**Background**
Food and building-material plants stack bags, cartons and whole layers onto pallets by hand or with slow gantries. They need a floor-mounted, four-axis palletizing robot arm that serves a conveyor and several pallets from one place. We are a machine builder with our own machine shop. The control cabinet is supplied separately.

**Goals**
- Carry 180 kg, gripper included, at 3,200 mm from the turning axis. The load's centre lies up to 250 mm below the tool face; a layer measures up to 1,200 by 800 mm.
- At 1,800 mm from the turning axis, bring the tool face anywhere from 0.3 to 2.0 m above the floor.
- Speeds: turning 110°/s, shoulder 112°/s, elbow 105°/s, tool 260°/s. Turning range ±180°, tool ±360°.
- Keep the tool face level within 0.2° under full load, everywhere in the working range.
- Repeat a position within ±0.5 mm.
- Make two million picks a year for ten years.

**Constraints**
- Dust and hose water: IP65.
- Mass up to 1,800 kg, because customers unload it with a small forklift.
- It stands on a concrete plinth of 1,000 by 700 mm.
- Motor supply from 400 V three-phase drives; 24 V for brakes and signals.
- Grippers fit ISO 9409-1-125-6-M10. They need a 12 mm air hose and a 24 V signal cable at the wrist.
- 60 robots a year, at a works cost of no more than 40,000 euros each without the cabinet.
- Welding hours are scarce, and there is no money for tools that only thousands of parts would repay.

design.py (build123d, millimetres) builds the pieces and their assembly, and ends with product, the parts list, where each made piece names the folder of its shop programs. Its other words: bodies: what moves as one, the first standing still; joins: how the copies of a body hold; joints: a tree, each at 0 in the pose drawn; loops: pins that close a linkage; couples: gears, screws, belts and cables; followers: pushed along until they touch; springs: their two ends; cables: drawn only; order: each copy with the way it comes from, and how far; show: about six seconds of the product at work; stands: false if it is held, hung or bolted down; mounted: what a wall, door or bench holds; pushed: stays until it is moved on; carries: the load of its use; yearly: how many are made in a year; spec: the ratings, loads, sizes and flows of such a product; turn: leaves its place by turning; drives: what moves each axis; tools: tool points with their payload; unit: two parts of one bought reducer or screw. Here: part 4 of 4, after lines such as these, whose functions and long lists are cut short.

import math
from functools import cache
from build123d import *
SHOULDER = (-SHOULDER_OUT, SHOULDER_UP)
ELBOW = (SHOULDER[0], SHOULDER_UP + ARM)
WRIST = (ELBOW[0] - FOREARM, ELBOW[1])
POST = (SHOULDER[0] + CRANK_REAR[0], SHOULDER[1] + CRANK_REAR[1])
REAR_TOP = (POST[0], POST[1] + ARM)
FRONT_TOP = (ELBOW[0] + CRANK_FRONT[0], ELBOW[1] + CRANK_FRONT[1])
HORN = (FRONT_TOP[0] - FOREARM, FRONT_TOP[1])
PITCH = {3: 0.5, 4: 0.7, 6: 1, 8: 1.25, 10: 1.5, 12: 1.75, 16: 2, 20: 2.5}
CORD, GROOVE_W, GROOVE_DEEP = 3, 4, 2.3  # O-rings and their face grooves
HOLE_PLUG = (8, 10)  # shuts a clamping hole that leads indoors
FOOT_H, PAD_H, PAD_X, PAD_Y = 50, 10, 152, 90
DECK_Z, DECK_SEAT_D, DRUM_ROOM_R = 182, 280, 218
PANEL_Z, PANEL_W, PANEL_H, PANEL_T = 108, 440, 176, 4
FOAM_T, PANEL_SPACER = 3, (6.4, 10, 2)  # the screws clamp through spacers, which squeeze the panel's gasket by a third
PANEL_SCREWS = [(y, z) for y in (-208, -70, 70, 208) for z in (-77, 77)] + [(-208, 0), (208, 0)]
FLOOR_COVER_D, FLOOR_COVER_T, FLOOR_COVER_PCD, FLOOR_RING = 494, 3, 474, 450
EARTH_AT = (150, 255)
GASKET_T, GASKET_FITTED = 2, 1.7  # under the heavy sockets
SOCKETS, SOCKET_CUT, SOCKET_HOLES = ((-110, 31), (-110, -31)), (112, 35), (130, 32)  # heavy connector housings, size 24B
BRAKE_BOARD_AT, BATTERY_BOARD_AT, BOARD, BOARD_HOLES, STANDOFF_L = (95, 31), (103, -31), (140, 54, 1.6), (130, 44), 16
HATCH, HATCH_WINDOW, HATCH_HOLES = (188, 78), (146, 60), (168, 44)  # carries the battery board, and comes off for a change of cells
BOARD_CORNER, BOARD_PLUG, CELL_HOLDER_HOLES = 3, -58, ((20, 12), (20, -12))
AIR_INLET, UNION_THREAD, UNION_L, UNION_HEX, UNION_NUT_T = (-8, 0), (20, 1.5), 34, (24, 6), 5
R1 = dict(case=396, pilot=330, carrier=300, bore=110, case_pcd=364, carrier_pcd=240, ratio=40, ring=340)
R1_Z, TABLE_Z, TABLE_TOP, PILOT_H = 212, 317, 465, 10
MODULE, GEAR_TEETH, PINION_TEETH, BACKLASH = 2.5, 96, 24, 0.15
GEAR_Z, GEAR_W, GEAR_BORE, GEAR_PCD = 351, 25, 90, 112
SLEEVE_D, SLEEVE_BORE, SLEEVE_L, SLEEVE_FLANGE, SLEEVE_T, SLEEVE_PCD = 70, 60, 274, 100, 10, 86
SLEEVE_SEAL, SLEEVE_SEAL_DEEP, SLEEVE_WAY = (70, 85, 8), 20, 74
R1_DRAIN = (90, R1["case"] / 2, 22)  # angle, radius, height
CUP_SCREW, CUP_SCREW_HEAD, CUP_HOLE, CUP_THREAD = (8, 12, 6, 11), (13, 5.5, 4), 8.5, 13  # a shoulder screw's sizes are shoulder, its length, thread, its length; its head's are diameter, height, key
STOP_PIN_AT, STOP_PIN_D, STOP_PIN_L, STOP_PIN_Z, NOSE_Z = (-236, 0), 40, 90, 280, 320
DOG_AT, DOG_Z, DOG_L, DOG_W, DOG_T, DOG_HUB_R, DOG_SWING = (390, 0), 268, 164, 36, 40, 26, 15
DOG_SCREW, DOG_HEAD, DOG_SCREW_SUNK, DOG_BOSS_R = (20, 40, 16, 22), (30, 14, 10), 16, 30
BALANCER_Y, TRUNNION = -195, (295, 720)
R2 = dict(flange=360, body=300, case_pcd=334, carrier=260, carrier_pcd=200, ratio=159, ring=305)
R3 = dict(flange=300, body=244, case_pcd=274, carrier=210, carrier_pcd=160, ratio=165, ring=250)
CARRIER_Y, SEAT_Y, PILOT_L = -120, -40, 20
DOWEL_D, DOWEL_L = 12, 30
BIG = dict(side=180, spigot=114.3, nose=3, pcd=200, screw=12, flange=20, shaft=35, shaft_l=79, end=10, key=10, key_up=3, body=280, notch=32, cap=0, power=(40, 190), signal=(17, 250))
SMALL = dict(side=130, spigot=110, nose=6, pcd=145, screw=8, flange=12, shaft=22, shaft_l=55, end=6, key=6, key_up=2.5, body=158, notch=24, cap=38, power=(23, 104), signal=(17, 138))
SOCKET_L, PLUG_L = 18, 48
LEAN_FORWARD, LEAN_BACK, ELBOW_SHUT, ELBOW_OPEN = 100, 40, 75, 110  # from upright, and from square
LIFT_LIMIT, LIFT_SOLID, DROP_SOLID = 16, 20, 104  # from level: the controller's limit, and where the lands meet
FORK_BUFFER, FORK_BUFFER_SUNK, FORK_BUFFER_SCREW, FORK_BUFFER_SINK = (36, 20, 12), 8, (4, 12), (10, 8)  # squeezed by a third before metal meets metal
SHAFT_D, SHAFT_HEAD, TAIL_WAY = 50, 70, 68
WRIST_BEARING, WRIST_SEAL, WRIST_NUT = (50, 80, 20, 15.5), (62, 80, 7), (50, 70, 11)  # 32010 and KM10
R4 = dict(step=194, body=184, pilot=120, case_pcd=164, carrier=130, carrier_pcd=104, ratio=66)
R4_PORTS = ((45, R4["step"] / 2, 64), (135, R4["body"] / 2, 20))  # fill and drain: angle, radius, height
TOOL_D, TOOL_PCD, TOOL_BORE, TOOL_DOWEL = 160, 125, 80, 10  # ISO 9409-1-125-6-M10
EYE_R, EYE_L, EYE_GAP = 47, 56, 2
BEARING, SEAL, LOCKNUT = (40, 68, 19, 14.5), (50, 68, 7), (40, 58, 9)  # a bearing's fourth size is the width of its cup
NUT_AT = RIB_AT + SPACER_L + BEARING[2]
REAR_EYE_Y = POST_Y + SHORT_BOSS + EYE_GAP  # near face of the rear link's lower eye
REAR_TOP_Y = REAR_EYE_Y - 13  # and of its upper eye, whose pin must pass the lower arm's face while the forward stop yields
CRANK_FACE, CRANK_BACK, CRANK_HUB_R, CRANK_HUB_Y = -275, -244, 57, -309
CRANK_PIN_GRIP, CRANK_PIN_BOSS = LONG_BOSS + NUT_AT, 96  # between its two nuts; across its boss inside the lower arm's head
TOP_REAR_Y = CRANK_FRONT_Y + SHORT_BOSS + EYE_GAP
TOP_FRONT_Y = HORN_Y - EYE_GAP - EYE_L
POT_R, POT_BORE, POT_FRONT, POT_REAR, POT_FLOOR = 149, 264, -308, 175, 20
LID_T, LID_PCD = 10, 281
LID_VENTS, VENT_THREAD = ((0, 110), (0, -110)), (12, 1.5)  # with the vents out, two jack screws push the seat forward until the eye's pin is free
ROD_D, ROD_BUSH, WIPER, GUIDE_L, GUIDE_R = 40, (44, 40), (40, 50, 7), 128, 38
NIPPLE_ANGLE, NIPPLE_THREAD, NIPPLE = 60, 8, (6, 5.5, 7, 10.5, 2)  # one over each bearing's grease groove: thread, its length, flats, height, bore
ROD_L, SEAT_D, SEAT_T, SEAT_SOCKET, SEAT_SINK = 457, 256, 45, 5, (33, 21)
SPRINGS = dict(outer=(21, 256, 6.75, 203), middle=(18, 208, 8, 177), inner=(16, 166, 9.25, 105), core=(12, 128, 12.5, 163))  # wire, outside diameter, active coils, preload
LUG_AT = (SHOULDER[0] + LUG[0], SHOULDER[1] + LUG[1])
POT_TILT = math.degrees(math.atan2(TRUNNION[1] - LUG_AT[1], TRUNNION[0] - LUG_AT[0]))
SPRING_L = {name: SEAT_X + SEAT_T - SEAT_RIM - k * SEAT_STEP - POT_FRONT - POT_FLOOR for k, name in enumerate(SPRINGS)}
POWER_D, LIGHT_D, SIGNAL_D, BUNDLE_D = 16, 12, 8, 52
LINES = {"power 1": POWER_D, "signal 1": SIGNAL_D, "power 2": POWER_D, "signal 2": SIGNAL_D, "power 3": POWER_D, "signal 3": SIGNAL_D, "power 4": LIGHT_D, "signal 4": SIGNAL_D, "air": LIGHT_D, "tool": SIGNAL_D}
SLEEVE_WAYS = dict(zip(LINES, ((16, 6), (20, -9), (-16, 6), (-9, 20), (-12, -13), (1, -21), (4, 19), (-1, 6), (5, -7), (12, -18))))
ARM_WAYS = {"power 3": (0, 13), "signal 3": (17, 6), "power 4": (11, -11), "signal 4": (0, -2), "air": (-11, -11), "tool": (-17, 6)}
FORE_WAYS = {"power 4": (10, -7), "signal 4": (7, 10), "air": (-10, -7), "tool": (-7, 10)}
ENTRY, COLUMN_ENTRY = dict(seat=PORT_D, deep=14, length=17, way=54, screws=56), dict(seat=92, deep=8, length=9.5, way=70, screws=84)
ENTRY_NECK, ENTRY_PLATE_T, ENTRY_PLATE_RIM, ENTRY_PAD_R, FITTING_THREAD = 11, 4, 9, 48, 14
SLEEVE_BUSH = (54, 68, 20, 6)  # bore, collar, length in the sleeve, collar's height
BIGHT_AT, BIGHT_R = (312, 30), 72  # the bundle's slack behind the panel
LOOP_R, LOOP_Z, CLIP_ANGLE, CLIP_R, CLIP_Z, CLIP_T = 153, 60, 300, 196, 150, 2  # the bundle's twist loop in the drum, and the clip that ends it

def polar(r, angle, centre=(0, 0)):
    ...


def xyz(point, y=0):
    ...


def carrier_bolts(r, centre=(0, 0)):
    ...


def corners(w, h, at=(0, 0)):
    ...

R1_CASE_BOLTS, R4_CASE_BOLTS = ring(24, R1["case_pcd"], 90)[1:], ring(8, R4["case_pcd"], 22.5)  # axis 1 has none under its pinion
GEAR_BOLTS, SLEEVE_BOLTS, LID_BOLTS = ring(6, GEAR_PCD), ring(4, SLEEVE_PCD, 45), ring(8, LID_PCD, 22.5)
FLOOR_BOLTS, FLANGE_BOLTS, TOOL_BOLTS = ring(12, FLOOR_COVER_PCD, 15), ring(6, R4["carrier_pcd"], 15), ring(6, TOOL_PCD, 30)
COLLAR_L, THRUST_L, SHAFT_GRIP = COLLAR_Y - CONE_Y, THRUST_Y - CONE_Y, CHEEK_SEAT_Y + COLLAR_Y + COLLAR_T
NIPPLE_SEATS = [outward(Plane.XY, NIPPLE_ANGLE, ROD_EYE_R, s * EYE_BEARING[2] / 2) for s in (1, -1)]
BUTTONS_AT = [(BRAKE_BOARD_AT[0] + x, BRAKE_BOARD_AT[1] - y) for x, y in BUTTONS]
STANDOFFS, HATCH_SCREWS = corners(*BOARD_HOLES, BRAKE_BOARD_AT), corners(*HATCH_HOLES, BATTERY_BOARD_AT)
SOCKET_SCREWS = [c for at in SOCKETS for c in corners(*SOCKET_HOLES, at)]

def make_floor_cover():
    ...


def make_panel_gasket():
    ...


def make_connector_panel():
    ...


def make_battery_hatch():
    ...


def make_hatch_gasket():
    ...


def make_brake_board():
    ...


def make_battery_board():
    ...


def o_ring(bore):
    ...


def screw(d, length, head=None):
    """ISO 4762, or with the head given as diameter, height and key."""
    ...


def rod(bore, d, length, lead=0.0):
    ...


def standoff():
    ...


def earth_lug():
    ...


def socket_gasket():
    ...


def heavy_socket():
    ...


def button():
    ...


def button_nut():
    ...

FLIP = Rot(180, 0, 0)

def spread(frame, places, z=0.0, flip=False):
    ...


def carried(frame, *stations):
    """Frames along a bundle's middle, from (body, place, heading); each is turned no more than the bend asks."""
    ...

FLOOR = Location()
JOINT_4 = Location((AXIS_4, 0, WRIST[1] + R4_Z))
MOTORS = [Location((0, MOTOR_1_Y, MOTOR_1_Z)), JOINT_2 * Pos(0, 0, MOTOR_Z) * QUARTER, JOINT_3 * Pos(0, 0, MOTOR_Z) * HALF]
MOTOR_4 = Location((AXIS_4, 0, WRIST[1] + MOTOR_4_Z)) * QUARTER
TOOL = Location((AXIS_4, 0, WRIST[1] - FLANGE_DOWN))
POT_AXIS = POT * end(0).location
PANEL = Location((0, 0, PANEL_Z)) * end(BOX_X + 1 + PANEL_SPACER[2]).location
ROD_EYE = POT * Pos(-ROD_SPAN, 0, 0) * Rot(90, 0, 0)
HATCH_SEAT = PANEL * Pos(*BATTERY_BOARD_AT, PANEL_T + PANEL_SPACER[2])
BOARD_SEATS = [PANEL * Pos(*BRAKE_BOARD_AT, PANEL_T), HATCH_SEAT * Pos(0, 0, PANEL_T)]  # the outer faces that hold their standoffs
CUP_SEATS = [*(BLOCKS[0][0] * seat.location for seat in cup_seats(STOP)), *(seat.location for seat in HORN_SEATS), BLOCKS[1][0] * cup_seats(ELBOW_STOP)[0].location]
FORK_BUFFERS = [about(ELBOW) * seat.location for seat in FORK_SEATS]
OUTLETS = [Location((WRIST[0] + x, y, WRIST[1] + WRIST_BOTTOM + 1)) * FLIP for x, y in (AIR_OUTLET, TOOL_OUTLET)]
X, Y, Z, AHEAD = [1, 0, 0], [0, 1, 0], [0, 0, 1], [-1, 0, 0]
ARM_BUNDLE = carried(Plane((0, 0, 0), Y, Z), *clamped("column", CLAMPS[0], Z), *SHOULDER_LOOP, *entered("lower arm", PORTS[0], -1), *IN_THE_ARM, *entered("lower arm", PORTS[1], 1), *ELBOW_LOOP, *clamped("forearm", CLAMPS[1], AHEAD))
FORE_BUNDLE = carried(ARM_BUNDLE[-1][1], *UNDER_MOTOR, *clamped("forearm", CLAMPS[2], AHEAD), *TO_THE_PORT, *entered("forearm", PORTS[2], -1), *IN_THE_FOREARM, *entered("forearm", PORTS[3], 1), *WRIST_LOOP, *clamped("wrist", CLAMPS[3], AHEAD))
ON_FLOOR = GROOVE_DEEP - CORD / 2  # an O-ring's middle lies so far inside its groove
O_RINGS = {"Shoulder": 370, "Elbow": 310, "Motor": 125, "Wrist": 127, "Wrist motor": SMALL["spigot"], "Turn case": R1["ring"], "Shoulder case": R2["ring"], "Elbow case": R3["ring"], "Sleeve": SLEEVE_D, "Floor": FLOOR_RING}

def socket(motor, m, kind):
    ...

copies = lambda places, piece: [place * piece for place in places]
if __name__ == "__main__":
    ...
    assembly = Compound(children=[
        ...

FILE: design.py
        Pos(*EARTH_AT, FOOT_H) * earth_lug(),  # Earth lug-1
        Pos(*EARTH_AT, FOOT_H + 2) * screw(8, 16),  # Earth screw-1
        Pos(0, 0, PAD_H + ON_FLOOR) * o_ring(FLOOR_RING),  # Floor O-ring-1
        Pos(0, 0, PAD_H - FLOOR_COVER_T) * make_floor_cover(),  # Floor cover-1
        PANEL * Pos(0, 0, -(FOAM_T + PANEL_SPACER[2]) / 2) * make_panel_gasket(),  # Panel gasket-1
        *copies([*spread(PANEL, PANEL_SCREWS, -PANEL_SPACER[2]), *spread(PANEL, HATCH_SCREWS, PANEL_T)], rod(*PANEL_SPACER)),  # Panel spacer
        PANEL * make_connector_panel(),  # Connector panel-1
        HATCH_SEAT * Pos(0, 0, -(FOAM_T + PANEL_SPACER[2]) / 2) * make_hatch_gasket(),  # Hatch gasket-1
        HATCH_SEAT * make_battery_hatch(),  # Battery hatch-1
        *copies([*spread(FLOOR, FLOOR_BOLTS, PAD_H - FLOOR_COVER_T, True), *spread(PANEL, PANEL_SCREWS, PANEL_T), *spread(HATCH_SEAT, corners(*HATCH_HOLES), PANEL_T)], screw(6, 16, (10.5, 3.3, 4))),  # Cover screw
        *copies(spread(PANEL, SOCKETS, PANEL_T), socket_gasket()),  # Socket gasket
        *copies(spread(PANEL, SOCKETS, PANEL_T + GASKET_FITTED), heavy_socket()),  # Heavy socket
        *copies(spread(PANEL, SOCKET_SCREWS, PANEL_T + GASKET_FITTED + 5), screw(4, 12)),  # Socket screw
        *copies(spread(PANEL, BUTTONS_AT, PANEL_T), button()),  # Brake button
        *copies(spread(PANEL, BUTTONS_AT, PANEL_T), button_nut()),  # Button nut
        *copies([c for f in BOARD_SEATS for c in spread(f, corners(*BOARD_HOLES), 0, True)], standoff()),  # Standoff
        BOARD_SEATS[0] * Pos(0, 0, -STANDOFF_L) * FLIP * make_brake_board(),  # Brake board-1
        BOARD_SEATS[1] * Pos(0, 0, -STANDOFF_L) * FLIP * make_battery_board(),  # Battery board-1
        *copies([c for f in BOARD_SEATS for c in spread(f, corners(*BOARD_HOLES), -STANDOFF_L - BOARD[2], True)], screw(3, 6)),  # Board screw
    ])


# ================================================================ the product
def n(name, first, last=None):
    """Names of copies: 1 to first, or first to last."""
    return [f"{name}-{k}" for k in (range(first, last + 1) if last else range(1, first + 1))]


def one(*names):
    return [f"{name}-1" for name in names]


def made(folder, material, finish, **more):
    return {"folder": folder, "material": material, "finish": finish, **more}


def bought(name, grams, finish="steel", material="steel", **more):
    return {"bought": name, "grams": grams, "finish": finish, "material": material, **more}


def thread(male, d, a, b, pitch=None):
    return {"male": male, "d": d, "pitch": pitch or PITCH[d], "from": list(a), "to": list(b)}


def threads_at(places, d, z0, z1):
    return [thread(False, d, (*at, z0), (*at, z1)) for at in places]


def motor_parts(prefix, name, m, grams):
    h = m["side"] / 2
    sockets = [thread(True, d, (h + SOCKET_L, 0, z), (h + SOCKET_L - 13, 0, z), 1) for d, z in (m["power"], m["signal"])]
    shaft = threads_at([(0, 0)], m["end"], -m["shaft_l"], 2 * m["end"] + 2 - m["shaft_l"])
    looks = {"housing": ("black paint", "aluminium", sockets), "stator": ("copper", "steel", []), "rotor": ("steel", "steel", shaft), "brake": ("blackened steel", "steel", []), "encoder": ("black plastic", "plastic", [])}
    return {f"{prefix} {part}": bought(name, g, finish, material, threads=t) for g, (part, (finish, material, t)) in zip(grams, looks.items())}


def reducer_parts(prefix, name, grams, finish, carrier=(), gear=(), ports=()):
    plugs = [thread(False, 10, (*polar(r, angle), z), (*polar(r - 13, angle), z)) for angle, r, z in ports]
    return {f"{prefix} reducer case": bought(name, grams[0], finish, threads=plugs), f"{prefix} reducer carrier": bought(name, grams[1], "blackened steel", threads=list(carrier)), f"{prefix} reducer input": bought(name, grams[2], threads=list(gear))}


def round_plug(name, d, grams):
    return bought(name, grams, "nickel", "zinc", threads=[thread(False, d, (0, 0, -12), (0, 0, 0), 1)])


IRON, ALLOY, WHITE, BLACK = "ductile iron", "aluminium A356", "#dfe2ec paint", "#111113 paint"
PIN_THREAD = [thread(True, BEARING[0], (0, 0, NUT_AT + LOCKNUT[2] + 1), (0, 0, NUT_AT - 1), 1.5)]
CRANK_PIN_THREADS = [thread(True, BEARING[0], (0, 0, s * (CRANK_PIN_GRIP / 2 + LOCKNUT[2] + 1)), (0, 0, s * (CRANK_PIN_GRIP / 2 - 1)), 1.5) for s in (1, -1)]
# Cap screws are of class 12.9. The rod's stud is of class 10.9, and rod and eye are drawn up on it with 450 N m. Screws, stud and locknuts are set in thread-locker;
# plugs and the screws of carriers, sockets and hatch in thread sealant, and the carriers' faces and the balancer's lid in liquid gasket
CAP_SCREWS = {"Shaft screw": "M10x25", "Wrist shaft screw": "M6x25", "Gear screw": "M8x40", "Turntable screw": "M12x90", "Base screw": "M16x55", "Sleeve screw": "M6x20", "Case screw": "M12x60", "Carrier screw": "M16x130", "Plate screw": "M8x35", "Turn motor screw": "M12x40", "Motor screw": "M12x35",
              "Wrist motor screw": "M8x25", "Wrist case screw": "M8x70", "Flange screw": "M10x40", "Seat screw": "M20x50", "Trunnion screw": "M8x25", "Eye pin screw": "M6x20", "Stop screw": "M16x70", "Elbow stop screw": "M12x40",
              "Stay screw": "M8x25", "Clamp screw": "M6x80", "Clip screw": "M8x16", "Earth screw": "M8x16", "Socket screw": "M4x12", "Board screw": "M3x6"}
UNION_SHANK = [thread(True, UNION_THREAD[0], (0, 0, 0), (0, 0, -UNION_L), UNION_THREAD[1])]
SPRING_NAMES = [f"{name.title()} spring" for name in SPRINGS]
PIECES = {
    "Base": made("base", IRON, BLACK), "Column": made("column", IRON, WHITE), "Lower arm": made("lower_arm", IRON, WHITE), "Forearm": made("forearm", ALLOY, WHITE),
    "Wrist housing": made("wrist_housing", ALLOY, WHITE), "Bell crank": made("bell_crank", IRON, WHITE), "Rear link": made("rear_link", IRON, "#1c1c1e paint"), "Top link": made("top_link", IRON, "#8b8d90 paint"),
    "Tool flange": made("tool_flange", "steel C45", "blackened steel"),
    "Centre gear": made("centre_gear", "case-hardening steel 16MnCr5", "steel"), "Pinion": made("pinion", "case-hardening steel 16MnCr5", "steel"), "End washer": made("end_washer", "steel C45", "blackened steel"),
    "Cable sleeve": made("cable_sleeve", "steel C45", "blackened steel"), "Shoulder plate": made("shoulder_plate", "mild steel S235", WHITE), "Elbow plate": made("elbow_plate", "mild steel S235", WHITE),
    "Link pin": made("link_pin", "alloy steel 42CrMo4", WHITE, threads=PIN_THREAD), "Long pin": made("long_pin", "alloy steel 42CrMo4", WHITE, threads=PIN_THREAD), "Bearing spacer": made("bearing_spacer", "steel C45", "steel"),
    "Crank pin": made("crank_pin", "alloy steel 42CrMo4", "steel", threads=CRANK_PIN_THREADS), "Seal collar": made("seal_collar", "steel C45", "steel"), "Wrist spacer": made("wrist_spacer", "steel C45", "steel"),
    "Wrist shaft": made("wrist_shaft", "alloy steel 42CrMo4", "blackened steel", threads=[thread(True, SHAFT_D, (0, 0, SHAFT_GRIP + WRIST_NUT[2] + 1), (0, 0, SHAFT_GRIP - 2), 1.5)]), "Wrist collar": made("wrist_collar", "steel C45", "blackened steel"),
    "Thrust ring": made("thrust_ring", "steel C45", "blackened steel"),
    **{name: made(name.lower().replace(" ", "_"), "aluminium 6061-T6", WHITE) for name in ("Link cap", "Wrist cap", "Trunnion cap", "Lug cap", "Hub cover")},
    "Balancer pot": made("balancer_pot", IRON, WHITE), "Balancer lid": made("balancer_lid", "mild steel S235", WHITE, threads=[thread(False, VENT_THREAD[0], (*at, LID_T), (*at, 0), VENT_THREAD[1]) for at in LID_VENTS]), "Balancer rod": made("balancer_rod", "hardened shaft steel", "chrome"),
    "Rod eye": made("rod_eye", "steel C45", WHITE), "Spring seat": made("spring_seat", "steel C45", "blackened steel"),
    **{name: made(name.lower().replace(" ", "_"), "spring steel", "blackened steel") for name in SPRING_NAMES},
    "Eye pin": made("eye_pin", "alloy steel 42CrMo4", "steel"), "Trunnion pin": made("trunnion_pin", "alloy steel 42CrMo4", "steel"),
    "Stop block": made("stop_block", "steel C45", "blackened steel"), "Elbow stop block": made("elbow_stop_block", "steel C45", "blackened steel"), "Stop dog": made("stop_dog", "alloy steel 42CrMo4", "blackened steel"),
    "Crush cup": made("crush_cup", "aluminium 6061-T4", "aluminium"), "Elbow crush cup": made("elbow_crush_cup", "aluminium 6061-T4", "aluminium"),
    "Buffer": made("buffer", "TPU", "black rubber"), "Elbow buffer": made("elbow_buffer", "TPU", "black rubber"), "Fork buffer": made("fork_buffer", "TPU", "black rubber"),
    "Clamp stay": made("clamp_stay", "mild steel S235", WHITE), "Cable clamp": made("cable_clamp", "aluminium 6061-T6", "aluminium"), "Entry plate": made("entry_plate", "mild steel S235", WHITE), "Column entry plate": made("column_entry_plate", "mild steel S235", WHITE),
    "Floor cover": made("floor_cover", "mild steel S235", BLACK), "Connector panel": made("connector_panel", "mild steel S235", BLACK), "Battery hatch": made("battery_hatch", "mild steel S235", BLACK),
    "Panel gasket": made("panel_gasket", "foam", "black rubber"), "Hatch gasket": made("hatch_gasket", "foam", "black rubber"),  # closed-cell EPDM
    "Brake board": made("brake_board", "FR4", "green"), "Battery board": made("battery_board", "FR4", "green"),
    **motor_parts("Motor", "AC servo motor 400 V 7 kW, 45 N m, 180 flange, IP65, with shaft seal, 24 V 72 N m brake, safety-rated absolute encoder and thermal probe", BIG, (8500, 14000, 8500, 3700, 300)),
    **motor_parts("Wrist motor", "AC servo motor 400 V 2 kW, 9.5 N m, 130 flange, IP65, with shaft seal, 24 V brake, absolute encoder and thermal probe", SMALL, (2600, 1800, 1700, 1200, 300)),
    **reducer_parts("Turn", "hollow cycloidal reducer 4.9 kN m, ratio 40, with seals and tapered roller main bearings for 30 kN m of tilt", (35000, 54000, 4500), BLACK, threads_at(carrier_bolts(R1), 16, 0, 30), threads_at(GEAR_BOLTS, 8, GEAR_Z - R1_Z, GEAR_Z - R1_Z - 22), [R1_DRAIN]),
    **reducer_parts("Shoulder", "cycloidal reducer 6 kN m, ratio 159, with main bearings and seals", (24000, 48000, 1500), "blackened steel"),
    **reducer_parts("Elbow", "cycloidal reducer 4.5 kN m, ratio 165, with main bearings and seals", (17000, 30000, 1500), "blackened steel"),
    **reducer_parts("Wrist", "cycloidal reducer 800 N m, ratio 66, with main bearings and seals", (7000, 6000, 500), WHITE, threads_at(FLANGE_BOLTS, 10, 0, 19), ports=R4_PORTS),
    "Pivot cone": bought("tapered roller bearing 32008 X", 170), "Pivot cup": bought("tapered roller bearing 32008 X", 100),
    "Wrist cone": bought("tapered roller bearing 32010 X", 230), "Wrist cup": bought("tapered roller bearing 32010 X", 140),
    "Eye bearing inner": bought("sealed needle roller bearing NA 4907-2RS", 65), "Eye bearing outer": bought("sealed needle roller bearing NA 4907-2RS", 110),
    "Trunnion bearing inner": bought("sealed maintenance-free spherical plain bearing GE 35 UK-2RS", 125), "Trunnion bearing outer": bought("sealed maintenance-free spherical plain bearing GE 35 UK-2RS", 105),
    "Rod bush": bought(f"PTFE-lined plain bush ISO 3547 {ROD_D} x %d x %d" % ROD_BUSH, 80), "Rod wiper": bought("rod wiper NBR %d x %d x %d" % WIPER, 15, "black rubber", "rubber NBR"),
    "Lid vent": bought("membrane vent M12 x 1.5, IP65", 15, "nickel", "brass", threads=[thread(True, VENT_THREAD[0], (0, 0, 0), (0, 0, 2 - LID_T), VENT_THREAD[1])]),
    **{name: bought("shoulder screw ISO 7379 %d x %d, M%d" % size[:3], grams, "blackened steel", threads=[thread(True, size[2], (0, 0, 0), (0, 0, -size[3]))]) for name, size, grams in (("Dog screw", DOG_SCREW, 200), ("Cup screw", CUP_SCREW, 12))},
    "Stop pin": bought(f"hardened dowel pin ISO 8735 {STOP_PIN_D} x {STOP_PIN_L}", 860, "blackened steel"), "Stop dowel": bought(f"hardened dowel pin ISO 8734 {DOWEL_D} x {DOWEL_L}", 26),
    "Grease nipple": bought("grease nipple DIN 71412 A, M6", 4, "zinc steel", threads=[thread(True, NIPPLE[0], (0, 0, 0), (0, 0, -NIPPLE[1]))]),
    "Air union": bought("bulkhead push-in union for 12 mm hose, 10 bar, M20 x 1.5", 65, "nickel", "brass", threads=UNION_SHANK),
    "Union nut": bought("panel nut M20 x 1.5", 8, "nickel", "brass", threads=[thread(False, UNION_THREAD[0], (0, 0, 0), (0, 0, UNION_NUT_T), UNION_THREAD[1])]),
    "Tool socket": bought("keyed panel socket M12, 8 pins, 24 V 2 A, IP67, thread M20 x 1.5", 50, "nickel", "brass", threads=UNION_SHANK),
    "Sleeve bush": bought("polyamide cable bush for a 60 mm tube", 20, "black plastic", "plastic"), "Harness clip": bought("rubber-lined pipe clip DIN 3016, 52 mm, for M8", 60),
    "Pivot locknut": bought("locknut KM8", 85, threads=[thread(False, LOCKNUT[0], (0, 0, 0), (0, 0, LOCKNUT[2]), 1.5)]),
    "Wrist locknut": bought("locknut KM10", 150, threads=[thread(False, WRIST_NUT[0], (0, 0, 0), (0, 0, WRIST_NUT[2]), 1.5)]),
    **{name: bought("radial shaft seal NBR %d x %d x %d" % size, 20, "black rubber", "rubber NBR") for name, size in (("Pivot seal", SEAL), ("Wrist seal", WRIST_SEAL), ("Sleeve seal", SLEEVE_SEAL))},
    **{f"{name} O-ring": {"bought": f"ORING {bore}x{CORD}"} for name, bore in O_RINGS.items()},
    **{name: {"bought": f"ISO4762 {size}"} for name, size in CAP_SCREWS.items()},
    "Cover screw": {"bought": "ISO7380 M6x16"}, "Entry screw": {"bought": "ISO7380 M6x16"}, "Buffer screw": {"bought": "ISO7380 M%dx%d" % FORK_BUFFER_SCREW},
    "Lid screw": {"bought": "ISO7380 M8x25"}, "Grease plug": {"bought": "ISO4026 M10x10"}, "Dowel": bought(f"hardened and ground dowel pin {DOWEL_D} m6 x {DOWEL_L} with a diamond head", 22), "Rod stud": {"bought": "ROD M20x55"},
    "Hole plug": {"bought": "ISO4026 M%dx%d" % HOLE_PLUG, "finish": WHITE},
    "Motor washer": {"bought": "ISO7089 M12"}, "Panel spacer": bought("spacer ring %g x %g x %g" % PANEL_SPACER, 1),
    "Standoff": bought(f"blind self-clinching standoff M3 x {STANDOFF_L}", 1.5, threads=threads_at([(0, 0)], 3, STANDOFF_L, STANDOFF_L - 6.5)), "Earth lug": bought("tubular cable lug 10 mm2, M8", 8, "nickel", "copper"),
    "Brake button": bought("sealed push button, 24 V 3 A, IP65, bush M7 x 0.75", 4, "black plastic", "plastic", threads=[thread(True, 7, (0, 0, 3), (0, 0, -3), 0.75)]),
    "Button nut": bought("panel nut M7 x 0.75", 1, "nickel", "brass", threads=[thread(False, 7, (0, 0, 0), (0, 0, 2), 0.75)]),
    "Power plug": round_plug("keyed motor plug M40, 630 V 70 A", BIG["power"][0], 300), "Wrist power plug": round_plug("keyed motor plug M23, 630 V 30 A", SMALL["power"][0], 120), "Encoder plug": round_plug("keyed encoder plug M17, 12 pins", BIG["signal"][0], 60),
    "Socket gasket": bought("flange gasket for a 24B bulkhead housing", 5, "black rubber", "rubber NBR"),
    "Heavy socket": bought("heavy connector 24B, bulkhead housing with coded modular insert and earth contact, 690 V 70 A, IP65", 420, "grey paint", "aluminium"),
    "Column cable entry": bought("split cable entry grommet for ten cables, IP65", 70, "black rubber", "rubber NBR"),
    "Arm cable entry": bought("split cable entry grommet for six cables, IP65", 60, "black rubber", "rubber NBR"), "Forearm cable entry": bought("split cable entry grommet for four cables, IP65", 60, "black rubber", "rubber NBR"),
    "Arm cable liner": bought("split rubber clamp insert for six cables", 85, "black rubber", "rubber NBR"), "Forearm cable liner": bought("split rubber clamp insert for four cables", 95, "black rubber", "rubber NBR"),
}


def motor(k, prefix="Motor"):
    return [f"{prefix} {part}-{k}" for part in ("housing", "stator", "brake", "encoder")]


def reducer(prefix):
    return one(f"{prefix} reducer case", f"{prefix} reducer carrier")


PINS = [*n("Link pin", 3), *one("Long pin", "Crank pin")]
EYES = one("Rear link", "Rear link", "Top link", "Top link", "Bell crank")
PIVOT_WAYS = [1, -1, 1, -1, -1]


def on_pin(k):
    return [PINS[k - 1], *n("Pivot cone", 2 * k - 1, 2 * k), f"Seal collar-{k}", f"Bearing spacer-{k}", f"Pivot locknut-{k}"]


def in_eye(k):
    return [*n("Pivot cup", 2 * k - 1, 2 * k), f"Pivot seal-{k}", f"Link cap-{k}"]


LINERS, ENTRIES = n("Arm cable liner", 2) + n("Forearm cable liner", 2), n("Arm cable entry", 2) + n("Forearm cable entry", 2)


def clamp(k):
    return [f"Cable clamp-{2 * k - 1}", LINERS[k - 1], f"Cable clamp-{2 * k}", *n("Clamp screw", 2 * k - 1, 2 * k)]


def entry(k):
    return [ENTRIES[k - 1], f"Entry plate-{k}", *n("Entry screw", 4 * k + 1, 4 * k + 4)]


def cup(k):
    """Buffer, cup and screw of an end stop."""
    return [*((f"Buffer-{k}", f"Crush cup-{k}") if k < 5 else one("Elbow buffer", "Elbow crush cup")), f"Cup screw-{k}"]


BODIES = {
    "base": one("Base"),
    "stop dog": one("Stop dog"),
    "column": [*one("Column", "Turn reducer case", "Sleeve seal", "Column cable entry", "Shoulder reducer case", "Shoulder plate", "Shoulder O-ring", "Shoulder case O-ring", "Turn case O-ring", "Column entry plate", "Stop pin"), "Grease plug-9", *n("Turntable screw", len(R1_CASE_BOLTS)), *n("Case screw", 16), *n("Plate screw", 12), *n("Grease plug", 4), *motor(1), *motor(2),
               *n("Motor O-ring", 2), *n("Motor washer", 8), *n("Turn motor screw", 4), *n("Motor screw", 4), *n("Entry screw", 4), *n("Power plug", 2), *n("Encoder plug", 2), *n("Trunnion pin", 2), *n("Trunnion screw", 12), *n("Trunnion bearing inner", 2), *n("Trunnion cap", 2), "Clamp stay-1", *n("Stay screw", 2), *clamp(1), *on_pin(1)],
    "centre gear": [*one("Centre gear", "Turn reducer input"), *n("Gear screw", 6)],
    "rotor 1": one("Motor rotor", "Pinion", "End washer", "Shaft screw"),
    "rotor 2": ["Motor rotor-2", "Shoulder reducer input-1", "Shaft screw-2"],
    "lower arm": [*one("Lower arm", "Shoulder reducer carrier", "Elbow reducer carrier", "Hub cover", "Eye pin", "Lug cap", "Stop block", "Elbow stop block"), *n("Carrier screw", 24), *n("Dowel", 2, 3), *n("Stop dowel", 4),
                  *cup(1), *cup(2), *cup(5), *n("Stop screw", 2), *n("Elbow stop screw", 2), *n("Eye pin screw", 3), *n("Eye bearing inner", 2), *n("Hole plug", 2), *entry(1), *entry(2), *on_pin(5), "Pivot locknut-6"],
    "forearm": [*one("Forearm", "Elbow reducer case", "Elbow plate", "Elbow O-ring", "Elbow case O-ring", "Wrist shaft", "Wrist locknut"), *n("Case screw", 17, 32), *n("Plate screw", 13, 23), *n("Grease plug", 5, 6), *motor(3), "Motor O-ring-3", *n("Motor washer", 9, 12), *n("Motor screw", 5, 8),
                "Power plug-3", "Encoder plug-3", *n("Wrist cone", 2), *one("Wrist spacer", "Thrust ring", "Wrist collar"), *n("Wrist cap", 2), *n("Fork buffer", 2), *n("Buffer screw", 2), *clamp(2), *clamp(3), *entry(3), *entry(4)],
    "rotor 3": ["Motor rotor-3", "Elbow reducer input-1", "Shaft screw-3"],
    "wrist": [*one("Wrist housing", "Wrist reducer case", "Wrist O-ring", "Wrist motor O-ring", "Wrist power plug", "Tool socket"), "Air union-2", *n("Grease plug", 7, 8), "Encoder plug-4", *motor(1, "Wrist motor"), *n("Wrist motor screw", 4), *n("Wrist case screw", 8), *n("Wrist cup", 2), *n("Wrist seal", 2), *clamp(4), *on_pin(4)],
    "rotor 4": one("Wrist motor rotor", "Wrist reducer input", "Wrist shaft screw"),
    "flange": [*one("Tool flange", "Wrist reducer carrier"), *n("Flange screw", 6), "Dowel-4"],
    "crank": ["Bell crank-1", *in_eye(5), *on_pin(2), *on_pin(3)],
    "rear link": ["Rear link-1", *in_eye(1), *in_eye(2)],
    "top link": ["Top link-1", *in_eye(3), *in_eye(4)],
    "balancer": [*one("Balancer pot", "Balancer lid", "Rod wiper", *SPRING_NAMES), *n("Lid screw", 8), *n("Lid vent", 2), *n("Hole plug", 3, 5), *n("Rod bush", 2), *n("Trunnion bearing outer", 2)],
    "balancer rod": [*one("Balancer rod", "Spring seat", "Seat screw", "Rod stud", "Rod eye"), *n("Eye bearing outer", 2), *n("Grease nipple", 2)],
}
PRESSED = [  # seals, bushes, dowels and standoffs are drawn at the size of their seats, and are sold oversize
    *[(c, EYES[k]) for k in range(5) for c in in_eye(k + 1)],
    *[(c, "Wrist housing-1") for c in n("Wrist cup", 2) + n("Wrist seal", 2)], *[(c, "Forearm-1") for c in n("Wrist cap", 2) + ENTRIES[2:]],
    *[(c, "Lower arm-1") for c in one("Hub cover", "Lug cap") + n("Dowel", 2, 3) + n("Stop dowel", 4) + ENTRIES[:2]], *[(c, "Column-1") for c in one("Sleeve seal", "Column cable entry", "Stop pin") + n("Trunnion cap", 2)],
    *[(c, "Balancer pot-1") for c in one("Rod wiper") + n("Rod bush", 2) + n("Trunnion bearing outer", 2)], *[(c, "Rod eye-1") for c in n("Eye bearing outer", 2)],
    ("Dowel-1", "Base-1"), ("Dowel-4", "Tool flange-1"), ("Sleeve O-ring-1", "Turn reducer carrier-1"), ("Sleeve bush-1", "Cable sleeve-1"), *zip(n("Standoff", 8), 4 * one("Connector panel") + 4 * one("Battery hatch")),
]
POT_WAY = [math.cos(math.radians(POT_TILT)), 0, math.sin(math.radians(POT_TILT))]


def hinge(name, on, moves, at, axis, **more):
    return {"name": name, "type": "hinge", "on": on, "moves": moves, "at": at, "axis": axis, **more}


def put(names, way, travel, sign=1):
    return {"put": [names] if isinstance(names, str) else names, "from": [sign * v for v in way], "travel": travel}


def group(name, first, *steps):
    return {"group": name, "steps": [{"put": [first] if isinstance(first, str) else first}, *steps]}


def bearings_in(k):
    s = PIVOT_WAYS[k - 1]
    pair = lambda i: [f"Pivot cone-{i}", f"Pivot cup-{i}"]
    return [put(pair(2 * k - 1), Y, 60, -s), put(f"Pivot seal-{k}", Y, 30, -s), put(f"Seal collar-{k}", Y, 30, -s), put(f"Bearing spacer-{k}", Y, 50, s), put(pair(2 * k), Y, 50, s)]


def pinned(k):
    s = PIVOT_WAYS[k - 1]
    return [put(PINS[k - 1], Y, 155 if k == 4 else 105, -s), put(f"Pivot locknut-{k}", Y, 25, s), put(f"Link cap-{k}", Y, 25, s)]


def rings(name, k):
    return [f"{name} bearing inner-{k}", f"{name} bearing outer-{k}"]


def stacked(names, seat):
    """One after the other onto a seat."""
    return [put(name, list(Plane(seat).z_dir), 50 if "screw" in name else 20) for name in names]


def closed(k):
    """A clamp, round the laid harness."""
    return [*(put(name, Y, 50) for name in clamp(k)[:3]), put(clamp(k)[3:], Y, 90)]


def sealed(k):
    """An entry, round the laid harness."""
    rubber, plate, *screws = entry(k)
    return [put(rubber, Y, 30), put(plate, Y, 20), put(screws, Y, 20)]


def motor_on(k, prefix):
    """Closes the shoulder's or the elbow's housing, and fits its motor."""
    i = k - 2
    return [put(f"{prefix} O-ring-1", Y, 60), put(f"{prefix} plate-1", Y, 80), put(n("Plate screw", *((1, 12), (13, 23))[i]), Y, 50), put(n("Grease plug", 2 * k - 1, 2 * k), Y, 30), put(f"Motor O-ring-{k}", Y, 30),
            group(f"motor {k}", [*motor(k), f"Motor rotor-{k}"], put(f"{prefix} reducer input-1", Y, 90, -1), put(f"Shaft screw-{k}", Y, 70, -1)), put(f"@motor {k}", Y, 140), put(n("Motor washer", 4 * k - 3, 4 * k), Y, 320), put(n("Motor screw", 4 * i + 1, 4 * i + 4), Y, 320)]


ORDER = [  # the base stands on an open trestle until the floor cover is on
    {"put": ["Base-1"]}, put("Dowel-1", Z, 40), put("Earth lug-1", Z, 30), put("Earth screw-1", Z, 30),
    *stacked(cup(3), CUP_SEATS[2]), *stacked(cup(4), CUP_SEATS[3]), put("Stop dog-1", Z, 50), put("Dog screw-1", Z, 90),
    group("turn reducer", [*reducer("Turn"), "Turn reducer input-1"], put("Sleeve O-ring-1", Z, 20, -1), put("Turn case O-ring-1", Z, 60), put("Centre gear-1", Z, 40), put(n("Gear screw", 6), Z, 60), put("Grease plug-9", Y, 20)),
    group("turntable", "Column-1", put("Stop pin-1", Z, 60, -1), put("@turn reducer", Z, 120, -1), put(n("Turntable screw", len(R1_CASE_BOLTS)), Z, 110, -1), put("Sleeve seal-1", Z, 40)),
    put("@turntable", Z, 60), put(n("Base screw", 12), Z, 240, -1), put("Cable sleeve-1", Z, 480, -1), put(n("Sleeve screw", 4), Z, 200, -1), put("Sleeve bush-1", Z, 200, -1), put(n("Grease plug", 2), Z, 30),
    group("motor 1", [*motor(1), "Motor rotor-1"], put("Pinion-1", Z, 90, -1), put("End washer-1", Z, 20, -1), put("Shaft screw-1", Z, 40, -1)),
    put("Motor O-ring-1", Z, 30), put("@motor 1", Z, 130), put(n("Motor washer", 4), Z, 320), put(n("Turn motor screw", 4), Z, 320),
    group("shoulder reducer", reducer("Shoulder"), put("Shoulder case O-ring-1", Y, 100, -1)), put("@shoulder reducer", Y, 170), put(n("Case screw", 16), Y, 100),
    # The crank's cap is pressed in while an anvil can still back its hub.
    group("crank pin", "Crank pin-1", put("Pivot locknut-5", Y, 25, -1)), group("crank", "Bell crank-1", *bearings_in(5), put("@crank pin", Y, 165, -1), put("Link cap-5", Y, 25, -1)),
    group("lower arm", "Lower arm-1", put(n("Dowel", 2, 3) + n("Stop dowel", 4), Y, 40), put("Hole plug-1", Y, 20), put("Hole plug-2", Y, 20, -1), put("Hub cover-1", Y, 90, -1), put(one("Stop block", "Elbow stop block"), Y, 60),
          put(n("Stop screw", 2) + n("Elbow stop screw", 2), Y, 110), *[step for k in (1, 2, 5) for step in stacked(cup(k), CUP_SEATS[k - 1])],
          put("@crank", Y, 130, -1), put("Pivot locknut-6", Y, 75)),
    put("@lower arm", Y, 110, -1), put(n("Carrier screw", 12), Y, 180), *motor_on(2, "Shoulder"),
    group("elbow reducer", reducer("Elbow"), put("Elbow case O-ring-1", Y, 100, -1)),
    group("forearm", "Forearm-1", put("@elbow reducer", Y, 250), put(n("Case screw", 17, 32), Y, 180), *[step for k in (1, 2) for step in stacked([f"Fork buffer-{k}", f"Buffer screw-{k}"], FORK_BUFFERS[k - 1])]),
    put("@forearm", Y, 60), put(n("Carrier screw", 13, 24), Y, 260), *motor_on(3, "Elbow"),
    group("motor 4", [*motor(1, "Wrist motor"), "Wrist motor rotor-1"], put("Wrist reducer input-1", Z, 60, -1), put("Wrist shaft screw-1", Z, 50, -1)),
    group("wrist", "Wrist housing-1", put("Wrist O-ring-1", Z, 30, -1), put(reducer("Wrist"), Z, 50, -1), put(n("Wrist case screw", 8), Z, 90, -1), put("Wrist motor O-ring-1", Z, 330), put("@motor 4", Z, 420), put(n("Wrist motor screw", 4), Z, 340),
          put(["Wrist cone-1", "Wrist cup-1"], Y, 50, -1), put("Wrist spacer-1", Y, 140), put(["Wrist cone-2", "Wrist cup-2"], Y, 50), put("Wrist seal-1", Y, 30, -1), put("Wrist seal-2", Y, 30), put("Thrust ring-1", Y, 30, -1),
          put(["Air union-2", "Tool socket-1"], Z, 50, -1), *[put(f"Grease plug-{k}", [*polar(1, angle), 0], 20) for k, (angle, _, _) in enumerate(R4_PORTS, 7)]),
    put("@wrist", X, 220, -1), put("Wrist collar-1", Y, 60), put("Wrist shaft-1", Y, 250, -1), put("Wrist locknut-1", Y, 30), put("Wrist cap-1", Y, 30, -1), put("Wrist cap-2", Y, 30),
    group("flange", "Tool flange-1", put("Dowel-4", Z, 40)), put("@flange", Z, 40, -1), put(n("Flange screw", 6), Z, 60, -1),
    group("rod", "Rod eye-1", put(rings("Eye", 1), Y, 40, -1), put(rings("Eye", 2), Y, 40), put(n("Grease nipple", 2), list(Plane(ROD_EYE * NIPPLE_SEATS[0].location).z_dir), 20), put("Rod stud-1", POT_WAY, 40), put("Balancer rod-1", POT_WAY, 40)),
    # The springs are closed in under a press, and are held at their fitted length by two jack screws in the vents' threads until the eye is pinned.
    group("balancer", "Balancer pot-1", put("Rod bush-1", POT_WAY, 60, -1), put("Rod bush-2", POT_WAY, 420), put("Rod wiper-1", POT_WAY, 20, -1), put(n("Hole plug", 3, 5), POT_WAY, 20, -1),
          put(rings("Trunnion", 1), Y, 40, -1), put(rings("Trunnion", 2), Y, 40), *[put(name, POT_WAY, 480) for name in one(*reversed(SPRING_NAMES))], put("@rod", POT_WAY, 20 + ROD_L, -1),
          put("Spring seat-1", POT_WAY, 90), put("Seat screw-1", POT_WAY, 110), put("Balancer lid-1", POT_WAY, 30), put(n("Lid screw", 8), POT_WAY, 40)),
    put("@balancer", POT_WAY, 760), *[step for k, s in ((1, -1), (2, 1)) for step in (put(f"Trunnion pin-{k}", Y, 70, s), put(n("Trunnion screw", 6 * k - 5, 6 * k), Y, 40, s), put(f"Trunnion cap-{k}", Y, 20, s))],
    put("Eye pin-1", Y, 130, -1), put(n("Eye pin screw", 3), Y, 40, -1), put("Lug cap-1", Y, 30, -1), put(n("Lid vent", 2), POT_WAY, 20),
    group("rear link", "Rear link-1", *bearings_in(1), *bearings_in(2)), put("@rear link", X, 300), *pinned(1), *pinned(2),
    group("top link", "Top link-1", *bearings_in(3), *bearings_in(4)), put("@top link", Z, 150), *pinned(3), *pinned(4),
    put("Column cable entry-1", Z, 30), {"put": ["Column entry plate-1"], "path": [[0, 0, 30], [0, -100, 0], [500, 0, 0]]}, put(n("Entry screw", 4), Z, 20),
    put("Clamp stay-1", Y, 30), put(n("Stay screw", 2), Y, 40), *[step for k in (1, 2, 3, 4) for step in (*sealed(k), *closed(k))],
    put(["Power plug-1", "Encoder plug-1"], X, 30), put(["Power plug-2", "Encoder plug-2"], Z, 30, -1), put(["Power plug-3", "Encoder plug-3"], X, 30, -1), put(["Wrist power plug-1", "Encoder plug-4"], Y, 30),
    group("panel", "Connector panel-1", put(n("Standoff", 4), X, 30), put(n("Socket gasket", 2), X, 20), put(n("Heavy socket", 2), X, 40), put(n("Socket screw", 8), X, 40), put("Air union-1", X, 50), put("Union nut-1", X, 40, -1), put(n("Brake button", 4), X, 30, -1), put(n("Button nut", 4), X, 20), put("Brake board-1", X, 30, -1), put(n("Board screw", 4), X, 20, -1)),

    put("Panel gasket-1", X, 20), put(n("Panel spacer", 10), X, 20), put("@panel", X, 50), put(n("Cover screw", 13, 22), X, 30),
    group("hatch", "Battery hatch-1", put(n("Standoff", 5, 8), X, 30), put("Battery board-1", X, 30, -1), put(n("Board screw", 5, 8), X, 20, -1)),
    put("Hatch gasket-1", X, 20), put(n("Panel spacer", 11, 14), X, 20), put("@hatch", X, 50), put(n("Cover screw", 23, 26), X, 30),
    put("Harness clip-1", Z, 160, -1), put("Clip screw-1", Z, 160, -1), put("Floor O-ring-1", Z, 20, -1), put("Floor cover-1", Z, 20, -1), put(n("Cover screw", 12), Z, 30, -1),
]


def spot(frame, x=0, y=0, z=0):
    return list((frame * Pos(x, y, z)).position)


def normal(frame, sign=1):
    return [sign * v for v in Plane(frame).z_dir]


def cable(d, finish, *points):
    return {"d": d, "finish": finish, "through": [[body, list(at), list(way)] for body, at, way in points]}


def along(frames, way):
    """A line's places in a bundle."""
    return [(body, frame.from_local_coords(way), frame.z_dir) for body, frame in frames]


def twist_loop(way):
    """From the box to the sleeve. A bight in the box lets the panel come 250 off; behind its clip the bundle lies loose once round the drum, so that axis 1 twists it over 1.2 m."""
    round_drum = [((*polar(LOOP_R, a), z), (*polar(1, a + 90), rise)) for a, z, rise in ((90, LOOP_Z - 8, 0), (135, LOOP_Z - 8, 0), (180, LOOP_Z, 0.15), (240, LOOP_Z + 38, 0.25), (CLIP_ANGLE, CLIP_Z - BUNDLE_D / 2 - 5, 0))]
    bight = [((*polar(BIGHT_R, a, BIGHT_AT), PANEL_Z + 8), (*polar(1, a - 90), 0)) for a in (180, 125, 70, 20)]
    stations = [((0, 0, DECK_Z - SLEEVE_T - SLEEVE_BUSH[3]), (0, 0, -1)), ((32, -18, 92), (1, -0.3, -0.8)), ((100, 8, 52), (0.8, 1, -0.4)), ((114, 88, 42), (-0.3, 1, 0)), *round_drum, ((196, -66, 118), (1, 0.75, 0)), *bight]
    return along(carried(Plane.XY, *[("base", at, -Vector(heading)) for at, heading in stations]), way)[::-1]


def harness(line):
    """A motor's power or signal cable, the tool's cable or its air hose, from the panel to its plug."""
    kind, _, k = line.partition(" ")
    (x, y), lane = SLEEVE_WAYS[line], -15 if kind == "power" else 15
    if kind == "air":
        points = [("base", spot(PANEL, *AIR_INLET, PANEL_T - UNION_L), AHEAD)]
    else:
        across, up = SOCKETS[0][0] + 19 * int(k or 0) - 46, SOCKETS[kind != "power"][1]
        points = [("base", spot(PANEL, across, up, PANEL_T - 22), AHEAD), ("base", spot(PANEL, across + 72, 0.6 * up, PANEL_T - 96 + x / 2), (0, 1, -up / 150))]
    points += [*twist_loop((x, y)), *[("column", (x, y, TABLE_TOP + z), Z) for z in (-COLUMN_ENTRY["deep"], ENTRY_NECK)]]
    points += [point for frames, ways in ((ARM_BUNDLE, ARM_WAYS), (FORE_BUNDLE, FORE_WAYS)) if line in ways for point in along(frames, ways[line])]
    if k:
        seat = socket(MOTOR_4 if k == "4" else MOTORS[int(k) - 1], SMALL if k == "4" else BIG, kind) * Pos(0, 0, PLUG_L)
    else:
        seat = OUTLETS[kind == "tool"] * FLIP * Pos(0, 0, UNION_L)
    tip = spot(seat)
    if k == "1":
        points += [("column", (90, 10, 555) if kind == "power" else (80, 30, 571), X), ("column", (185, 10, 530) if kind == "power" else (180, 32, 575), X), ("column", (265, 85, tip[2] - 45), (0, 1, 0.7))]
    elif k == "2":
        points += [("column", (-75, 50, 555) if kind == "power" else (-70, 45, 585), (-1, 0.5, 0)), ("column", (-170, 120 + lane, 525 + 2 * lane), (-1, 0.8, -0.4)), ("column", (tip[0] + 55, tip[1] - 40, tip[2] - 78), (-1, 0.8, 0.2))]
    elif k == "3":
        points += [("forearm", (-430, tip[1] - 125, 1900), (-1, 0.4, 0.1)), ("forearm", (tip[0] - 110, tip[1] - 32, tip[2] - 55), (0.2, 0.6, 1))]
    elif k == "4":
        points += [("wrist", (tip[0] - lane, 205, tip[2] - 120), (-0.4, 1, 0)), ("wrist", (tip[0] - 5, 262, tip[2] - 57), Z)]
    else:
        points += [("wrist", (-1862, 120 + tip[1] / 2, 2088), Z), ("wrist", (tip[0] - 42, tip[1] + 52, 2148), (0.7, -1, 0))]
    finish = {"power": "orange rubber", "signal": "green rubber", "air": "blue plastic", "tool": "grey rubber"}[kind]
    return cable(LINES[line], finish, *points, ({"1": "column", "2": "column", "3": "forearm"}.get(k, "wrist"), tip, normal(seat, -1)))


def board_lead(which, *between):
    """From a heavy socket to a board's plug."""
    return cable(6, "grey rubber", ("base", spot(PANEL, SOCKETS[which][0] + 46, SOCKETS[which][1], PANEL_T - 22), AHEAD), *[("base", spot(PANEL, *at), way) for at, way in between],
                 ("base", spot(BOARD_SEATS[which], BOARD_PLUG, 0, -STANDOFF_L - BOARD[2]), X))


# Supply, from the controller's cabinet through the two heavy sockets:
#   400 V three-phase from four servo drives, fused in the cabinet: 24 A, 66 A at peak, to motors 1 to 3 (4 x 6 mm2), and 5 A, 16 A at peak, to motor 4 (4 x 1.5 mm2), each by its own power cable with a brake pair.
#   Earth: each power cable's core earths its motor and the link that carries it, the sockets earth the panel, and the site's conductor goes to the base's lug, on a spot left bare.
#   24 V 5 A from the cabinet: one brake output an axis, 1 A each, by way of the brake board and a pair in each power cable; the buttons free a brake by hand, and are fed only while the cabinet's service key is turned.
#   That key also drops the contactors that short the motors' windings, so that a freed axis sinks at 1 to 2 degrees a second, and doesn't fall.
#   5 V 1 A from the drives, and 4.5 V from the battery board: the four encoders and winding probes, each by its own signal cable.
#   24 V 2 A and six signals for the gripper, by the tool's cable to the socket under the wrist; air at 0.7 MPa by the hose from the panel's union to the wrist's.
#   The emergency stop, gate switch and enabling switch act in the cabinet, in two channels: they cut the drives and drop the brakes, whose current the board's 33 V suppressors quench.
#   A safety-rated circuit in the cabinet reads the encoders of motors 1 to 3, and brakes their axes to what each stop or land bears.
BATTERY_BIGHT = [((-10, -55, -90), Y), ((130, -55, -110), Y), ((170, -50, -80), X), ((130, -45, -50), (0, -1, 0)), ((75, -35, -60), (0, -1, 0))]  # lets the hatch come 250 off
CABLES = [*map(harness, LINES), board_lead(0, ((-10, 45, -62), Y)), board_lead(1, *BATTERY_BIGHT)]

product = {
    "name": "Four-axis palletizing robot, 180 kg at 3200 mm",
    "yearly": 60,
    "pieces": PIECES,
    "bodies": BODIES,
    "joins": [[a, b, "press"] for a, b in PRESSED] + [[c, "Brake board-1", "solder"] for c in n("Brake button", 4)] + [[LINERS[k // 2], c, "clamp"] for k, c in enumerate(n("Cable clamp", 8))],
    # Each range is the controller's, and no pose has all of them at once: it keeps the forearm between 16 degrees above and 100 below level, short of the fork's two buffers.
    # Crush cups stand just beyond both ends of axes 1 and 2 and the elbow's closing end. From full speed the controller brakes before them. The passive hinges go as far as their loops take them.
    "joints": [
        hinge("turn", "base", "column", [0, 0, TABLE_Z], Z, range=[-180, 180]),
        hinge("stop dog", "base", "stop dog", [*DOG_AT, DOG_Z], Z, range=[-14.5, 14.5]),
        hinge("shoulder", "column", "lower arm", xyz(SHOULDER, CARRIER_Y), Y, range=[-LEAN_FORWARD, LEAN_BACK], after={"elbow": LIFT_LIMIT - LEAN_BACK}),
        hinge("elbow", "lower arm", "forearm", xyz(ELBOW, CARRIER_Y), Y, range=[-ELBOW_SHUT, ELBOW_OPEN], after={"shoulder": LIFT_LIMIT - ELBOW_OPEN}),
        hinge("wrist pivot", "forearm", "wrist", xyz(WRIST), Y),
        hinge("flange", "wrist", "flange", spot(JOINT_4), Z, range=[-360, 360]),
        hinge("crank", "lower arm", "crank", xyz(ELBOW, CRANK_FACE), Y),
        hinge("rear link", "column", "rear link", xyz(POST, REAR_EYE_Y + EYE_L / 2), Y),
        hinge("top link", "crank", "top link", xyz(FRONT_TOP, TOP_REAR_Y + EYE_L / 2), Y),
        hinge("trunnion", "column", "balancer", xyz(TRUNNION, BALANCER_Y), Y),
        {"name": "balancer stroke", "type": "slide", "on": "balancer", "moves": "balancer rod", "at": spot(POT_AXIS, z=POT_FRONT), "axis": POT_WAY, "range": [-250, 3]},
        hinge("centre gear", "column", "centre gear", [0, 0, GEAR_Z], Z),
        hinge("rotor 1", "column", "rotor 1", spot(MOTORS[0]), Z),
        hinge("rotor 2", "column", "rotor 2", spot(MOTORS[1]), Y),
        hinge("rotor 3", "forearm", "rotor 3", spot(MOTORS[2]), Y),
        hinge("rotor 4", "wrist", "rotor 4", spot(MOTOR_4), Z),
    ],
    "loops": [
        {"between": ["rear link", "crank"], "at": xyz(REAR_TOP, REAR_TOP_Y + EYE_L / 2), "axis": Y},
        {"between": ["top link", "wrist"], "at": xyz(HORN, TOP_FRONT_Y + EYE_L / 2), "axis": Y},
        {"between": ["balancer rod", "lower arm"], "at": xyz(LUG_AT, BALANCER_Y), "axis": Y},
    ],
    "followers": [{"joint": "stop dog", "between": one("Stop dog", "Stop pin"), "pushed": True}],
    "couples": [
        {"follows": "centre gear", "drive": "turn", "ratio": -R1["ratio"], "between": one("Turn reducer input", "Turn reducer carrier"), "unit": True},
        {"follows": "rotor 1", "drive": "centre gear", "ratio": -GEAR_TEETH / PINION_TEETH, "between": one("Pinion", "Centre gear")},
        {"follows": "rotor 2", "drive": "shoulder", "ratio": R2["ratio"], "between": one("Shoulder reducer input", "Shoulder reducer carrier"), "unit": True},
        {"follows": "rotor 3", "drive": "elbow", "ratio": -R3["ratio"], "between": one("Elbow reducer input", "Elbow reducer carrier"), "unit": True},
        {"follows": "rotor 4", "drive": "flange", "ratio": R4["ratio"], "between": one("Wrist reducer input", "Wrist reducer carrier"), "unit": True},
    ],
    # With 180 kg the shoulder is asked up to 10.4 kN m. The balancer takes 5.4 of it at full reach and 3.1 at half lean, which leaves the drive 5.68 at most:
    # just under its rating, and less than half of what its brake holds.
    "drives": [  # motor torque x ratio x 0.8, but no more than the reducer bears
        {"joint": "turn", "by": one("Motor stator", "Motor rotor"), "rated": 4900, "peak": 12250, "speed": 110, "brake": True},
        {"joint": "shoulder", "by": ["Motor stator-2", "Motor rotor-2"], "rated": 5700, "peak": 15000, "speed": 112, "brake": True},
        {"joint": "elbow", "by": ["Motor stator-3", "Motor rotor-3"], "rated": 4500, "peak": 11250, "speed": 105, "brake": True},
        {"joint": "flange", "by": one("Wrist motor stator", "Wrist motor rotor"), "rated": 500, "peak": 1500, "speed": 260, "brake": True},
    ],
    "tools": [{"on": "Tool flange-1", "at": spot(TOOL), "payload_kg": 180}],
    "springs": [{"copy": f"{name.title()} spring-1", "from": ["balancer", spot(POT_AXIS, z=POT_FRONT + POT_FLOOR)], "to": ["balancer rod", spot(POT_AXIS, z=POT_FRONT + POT_FLOOR + length)]} for name, length in SPRING_L.items()],
    "cables": CABLES,
    "order": ORDER,
    "show": [
        {"move": {"turn": -50, "shoulder": -35, "elbow": -5}, "seconds": 1.3},
        {"move": {"shoulder": 10, "elbow": -10}, "seconds": 1},
        {"move": {"turn": 130, "flange": 180, "shoulder": 20, "elbow": -30}, "seconds": 1.7},
        {"move": {"shoulder": -60, "elbow": 22}, "seconds": 1.2},
        {"move": {"turn": 0, "shoulder": 0, "elbow": 0, "flange": 0}, "seconds": 1.6},
    ],
    "carries": [{"on": ["Tool flange-1"], "newtons": 1770}],
    "stands": False,
    "mounted": ["Base-1"],
    "spec": {"grams": 1570000, "ip": 65, "volts": 400, "mates": [["Tool flange-1", f"PCD {TOOL_PCD}"]]},
}
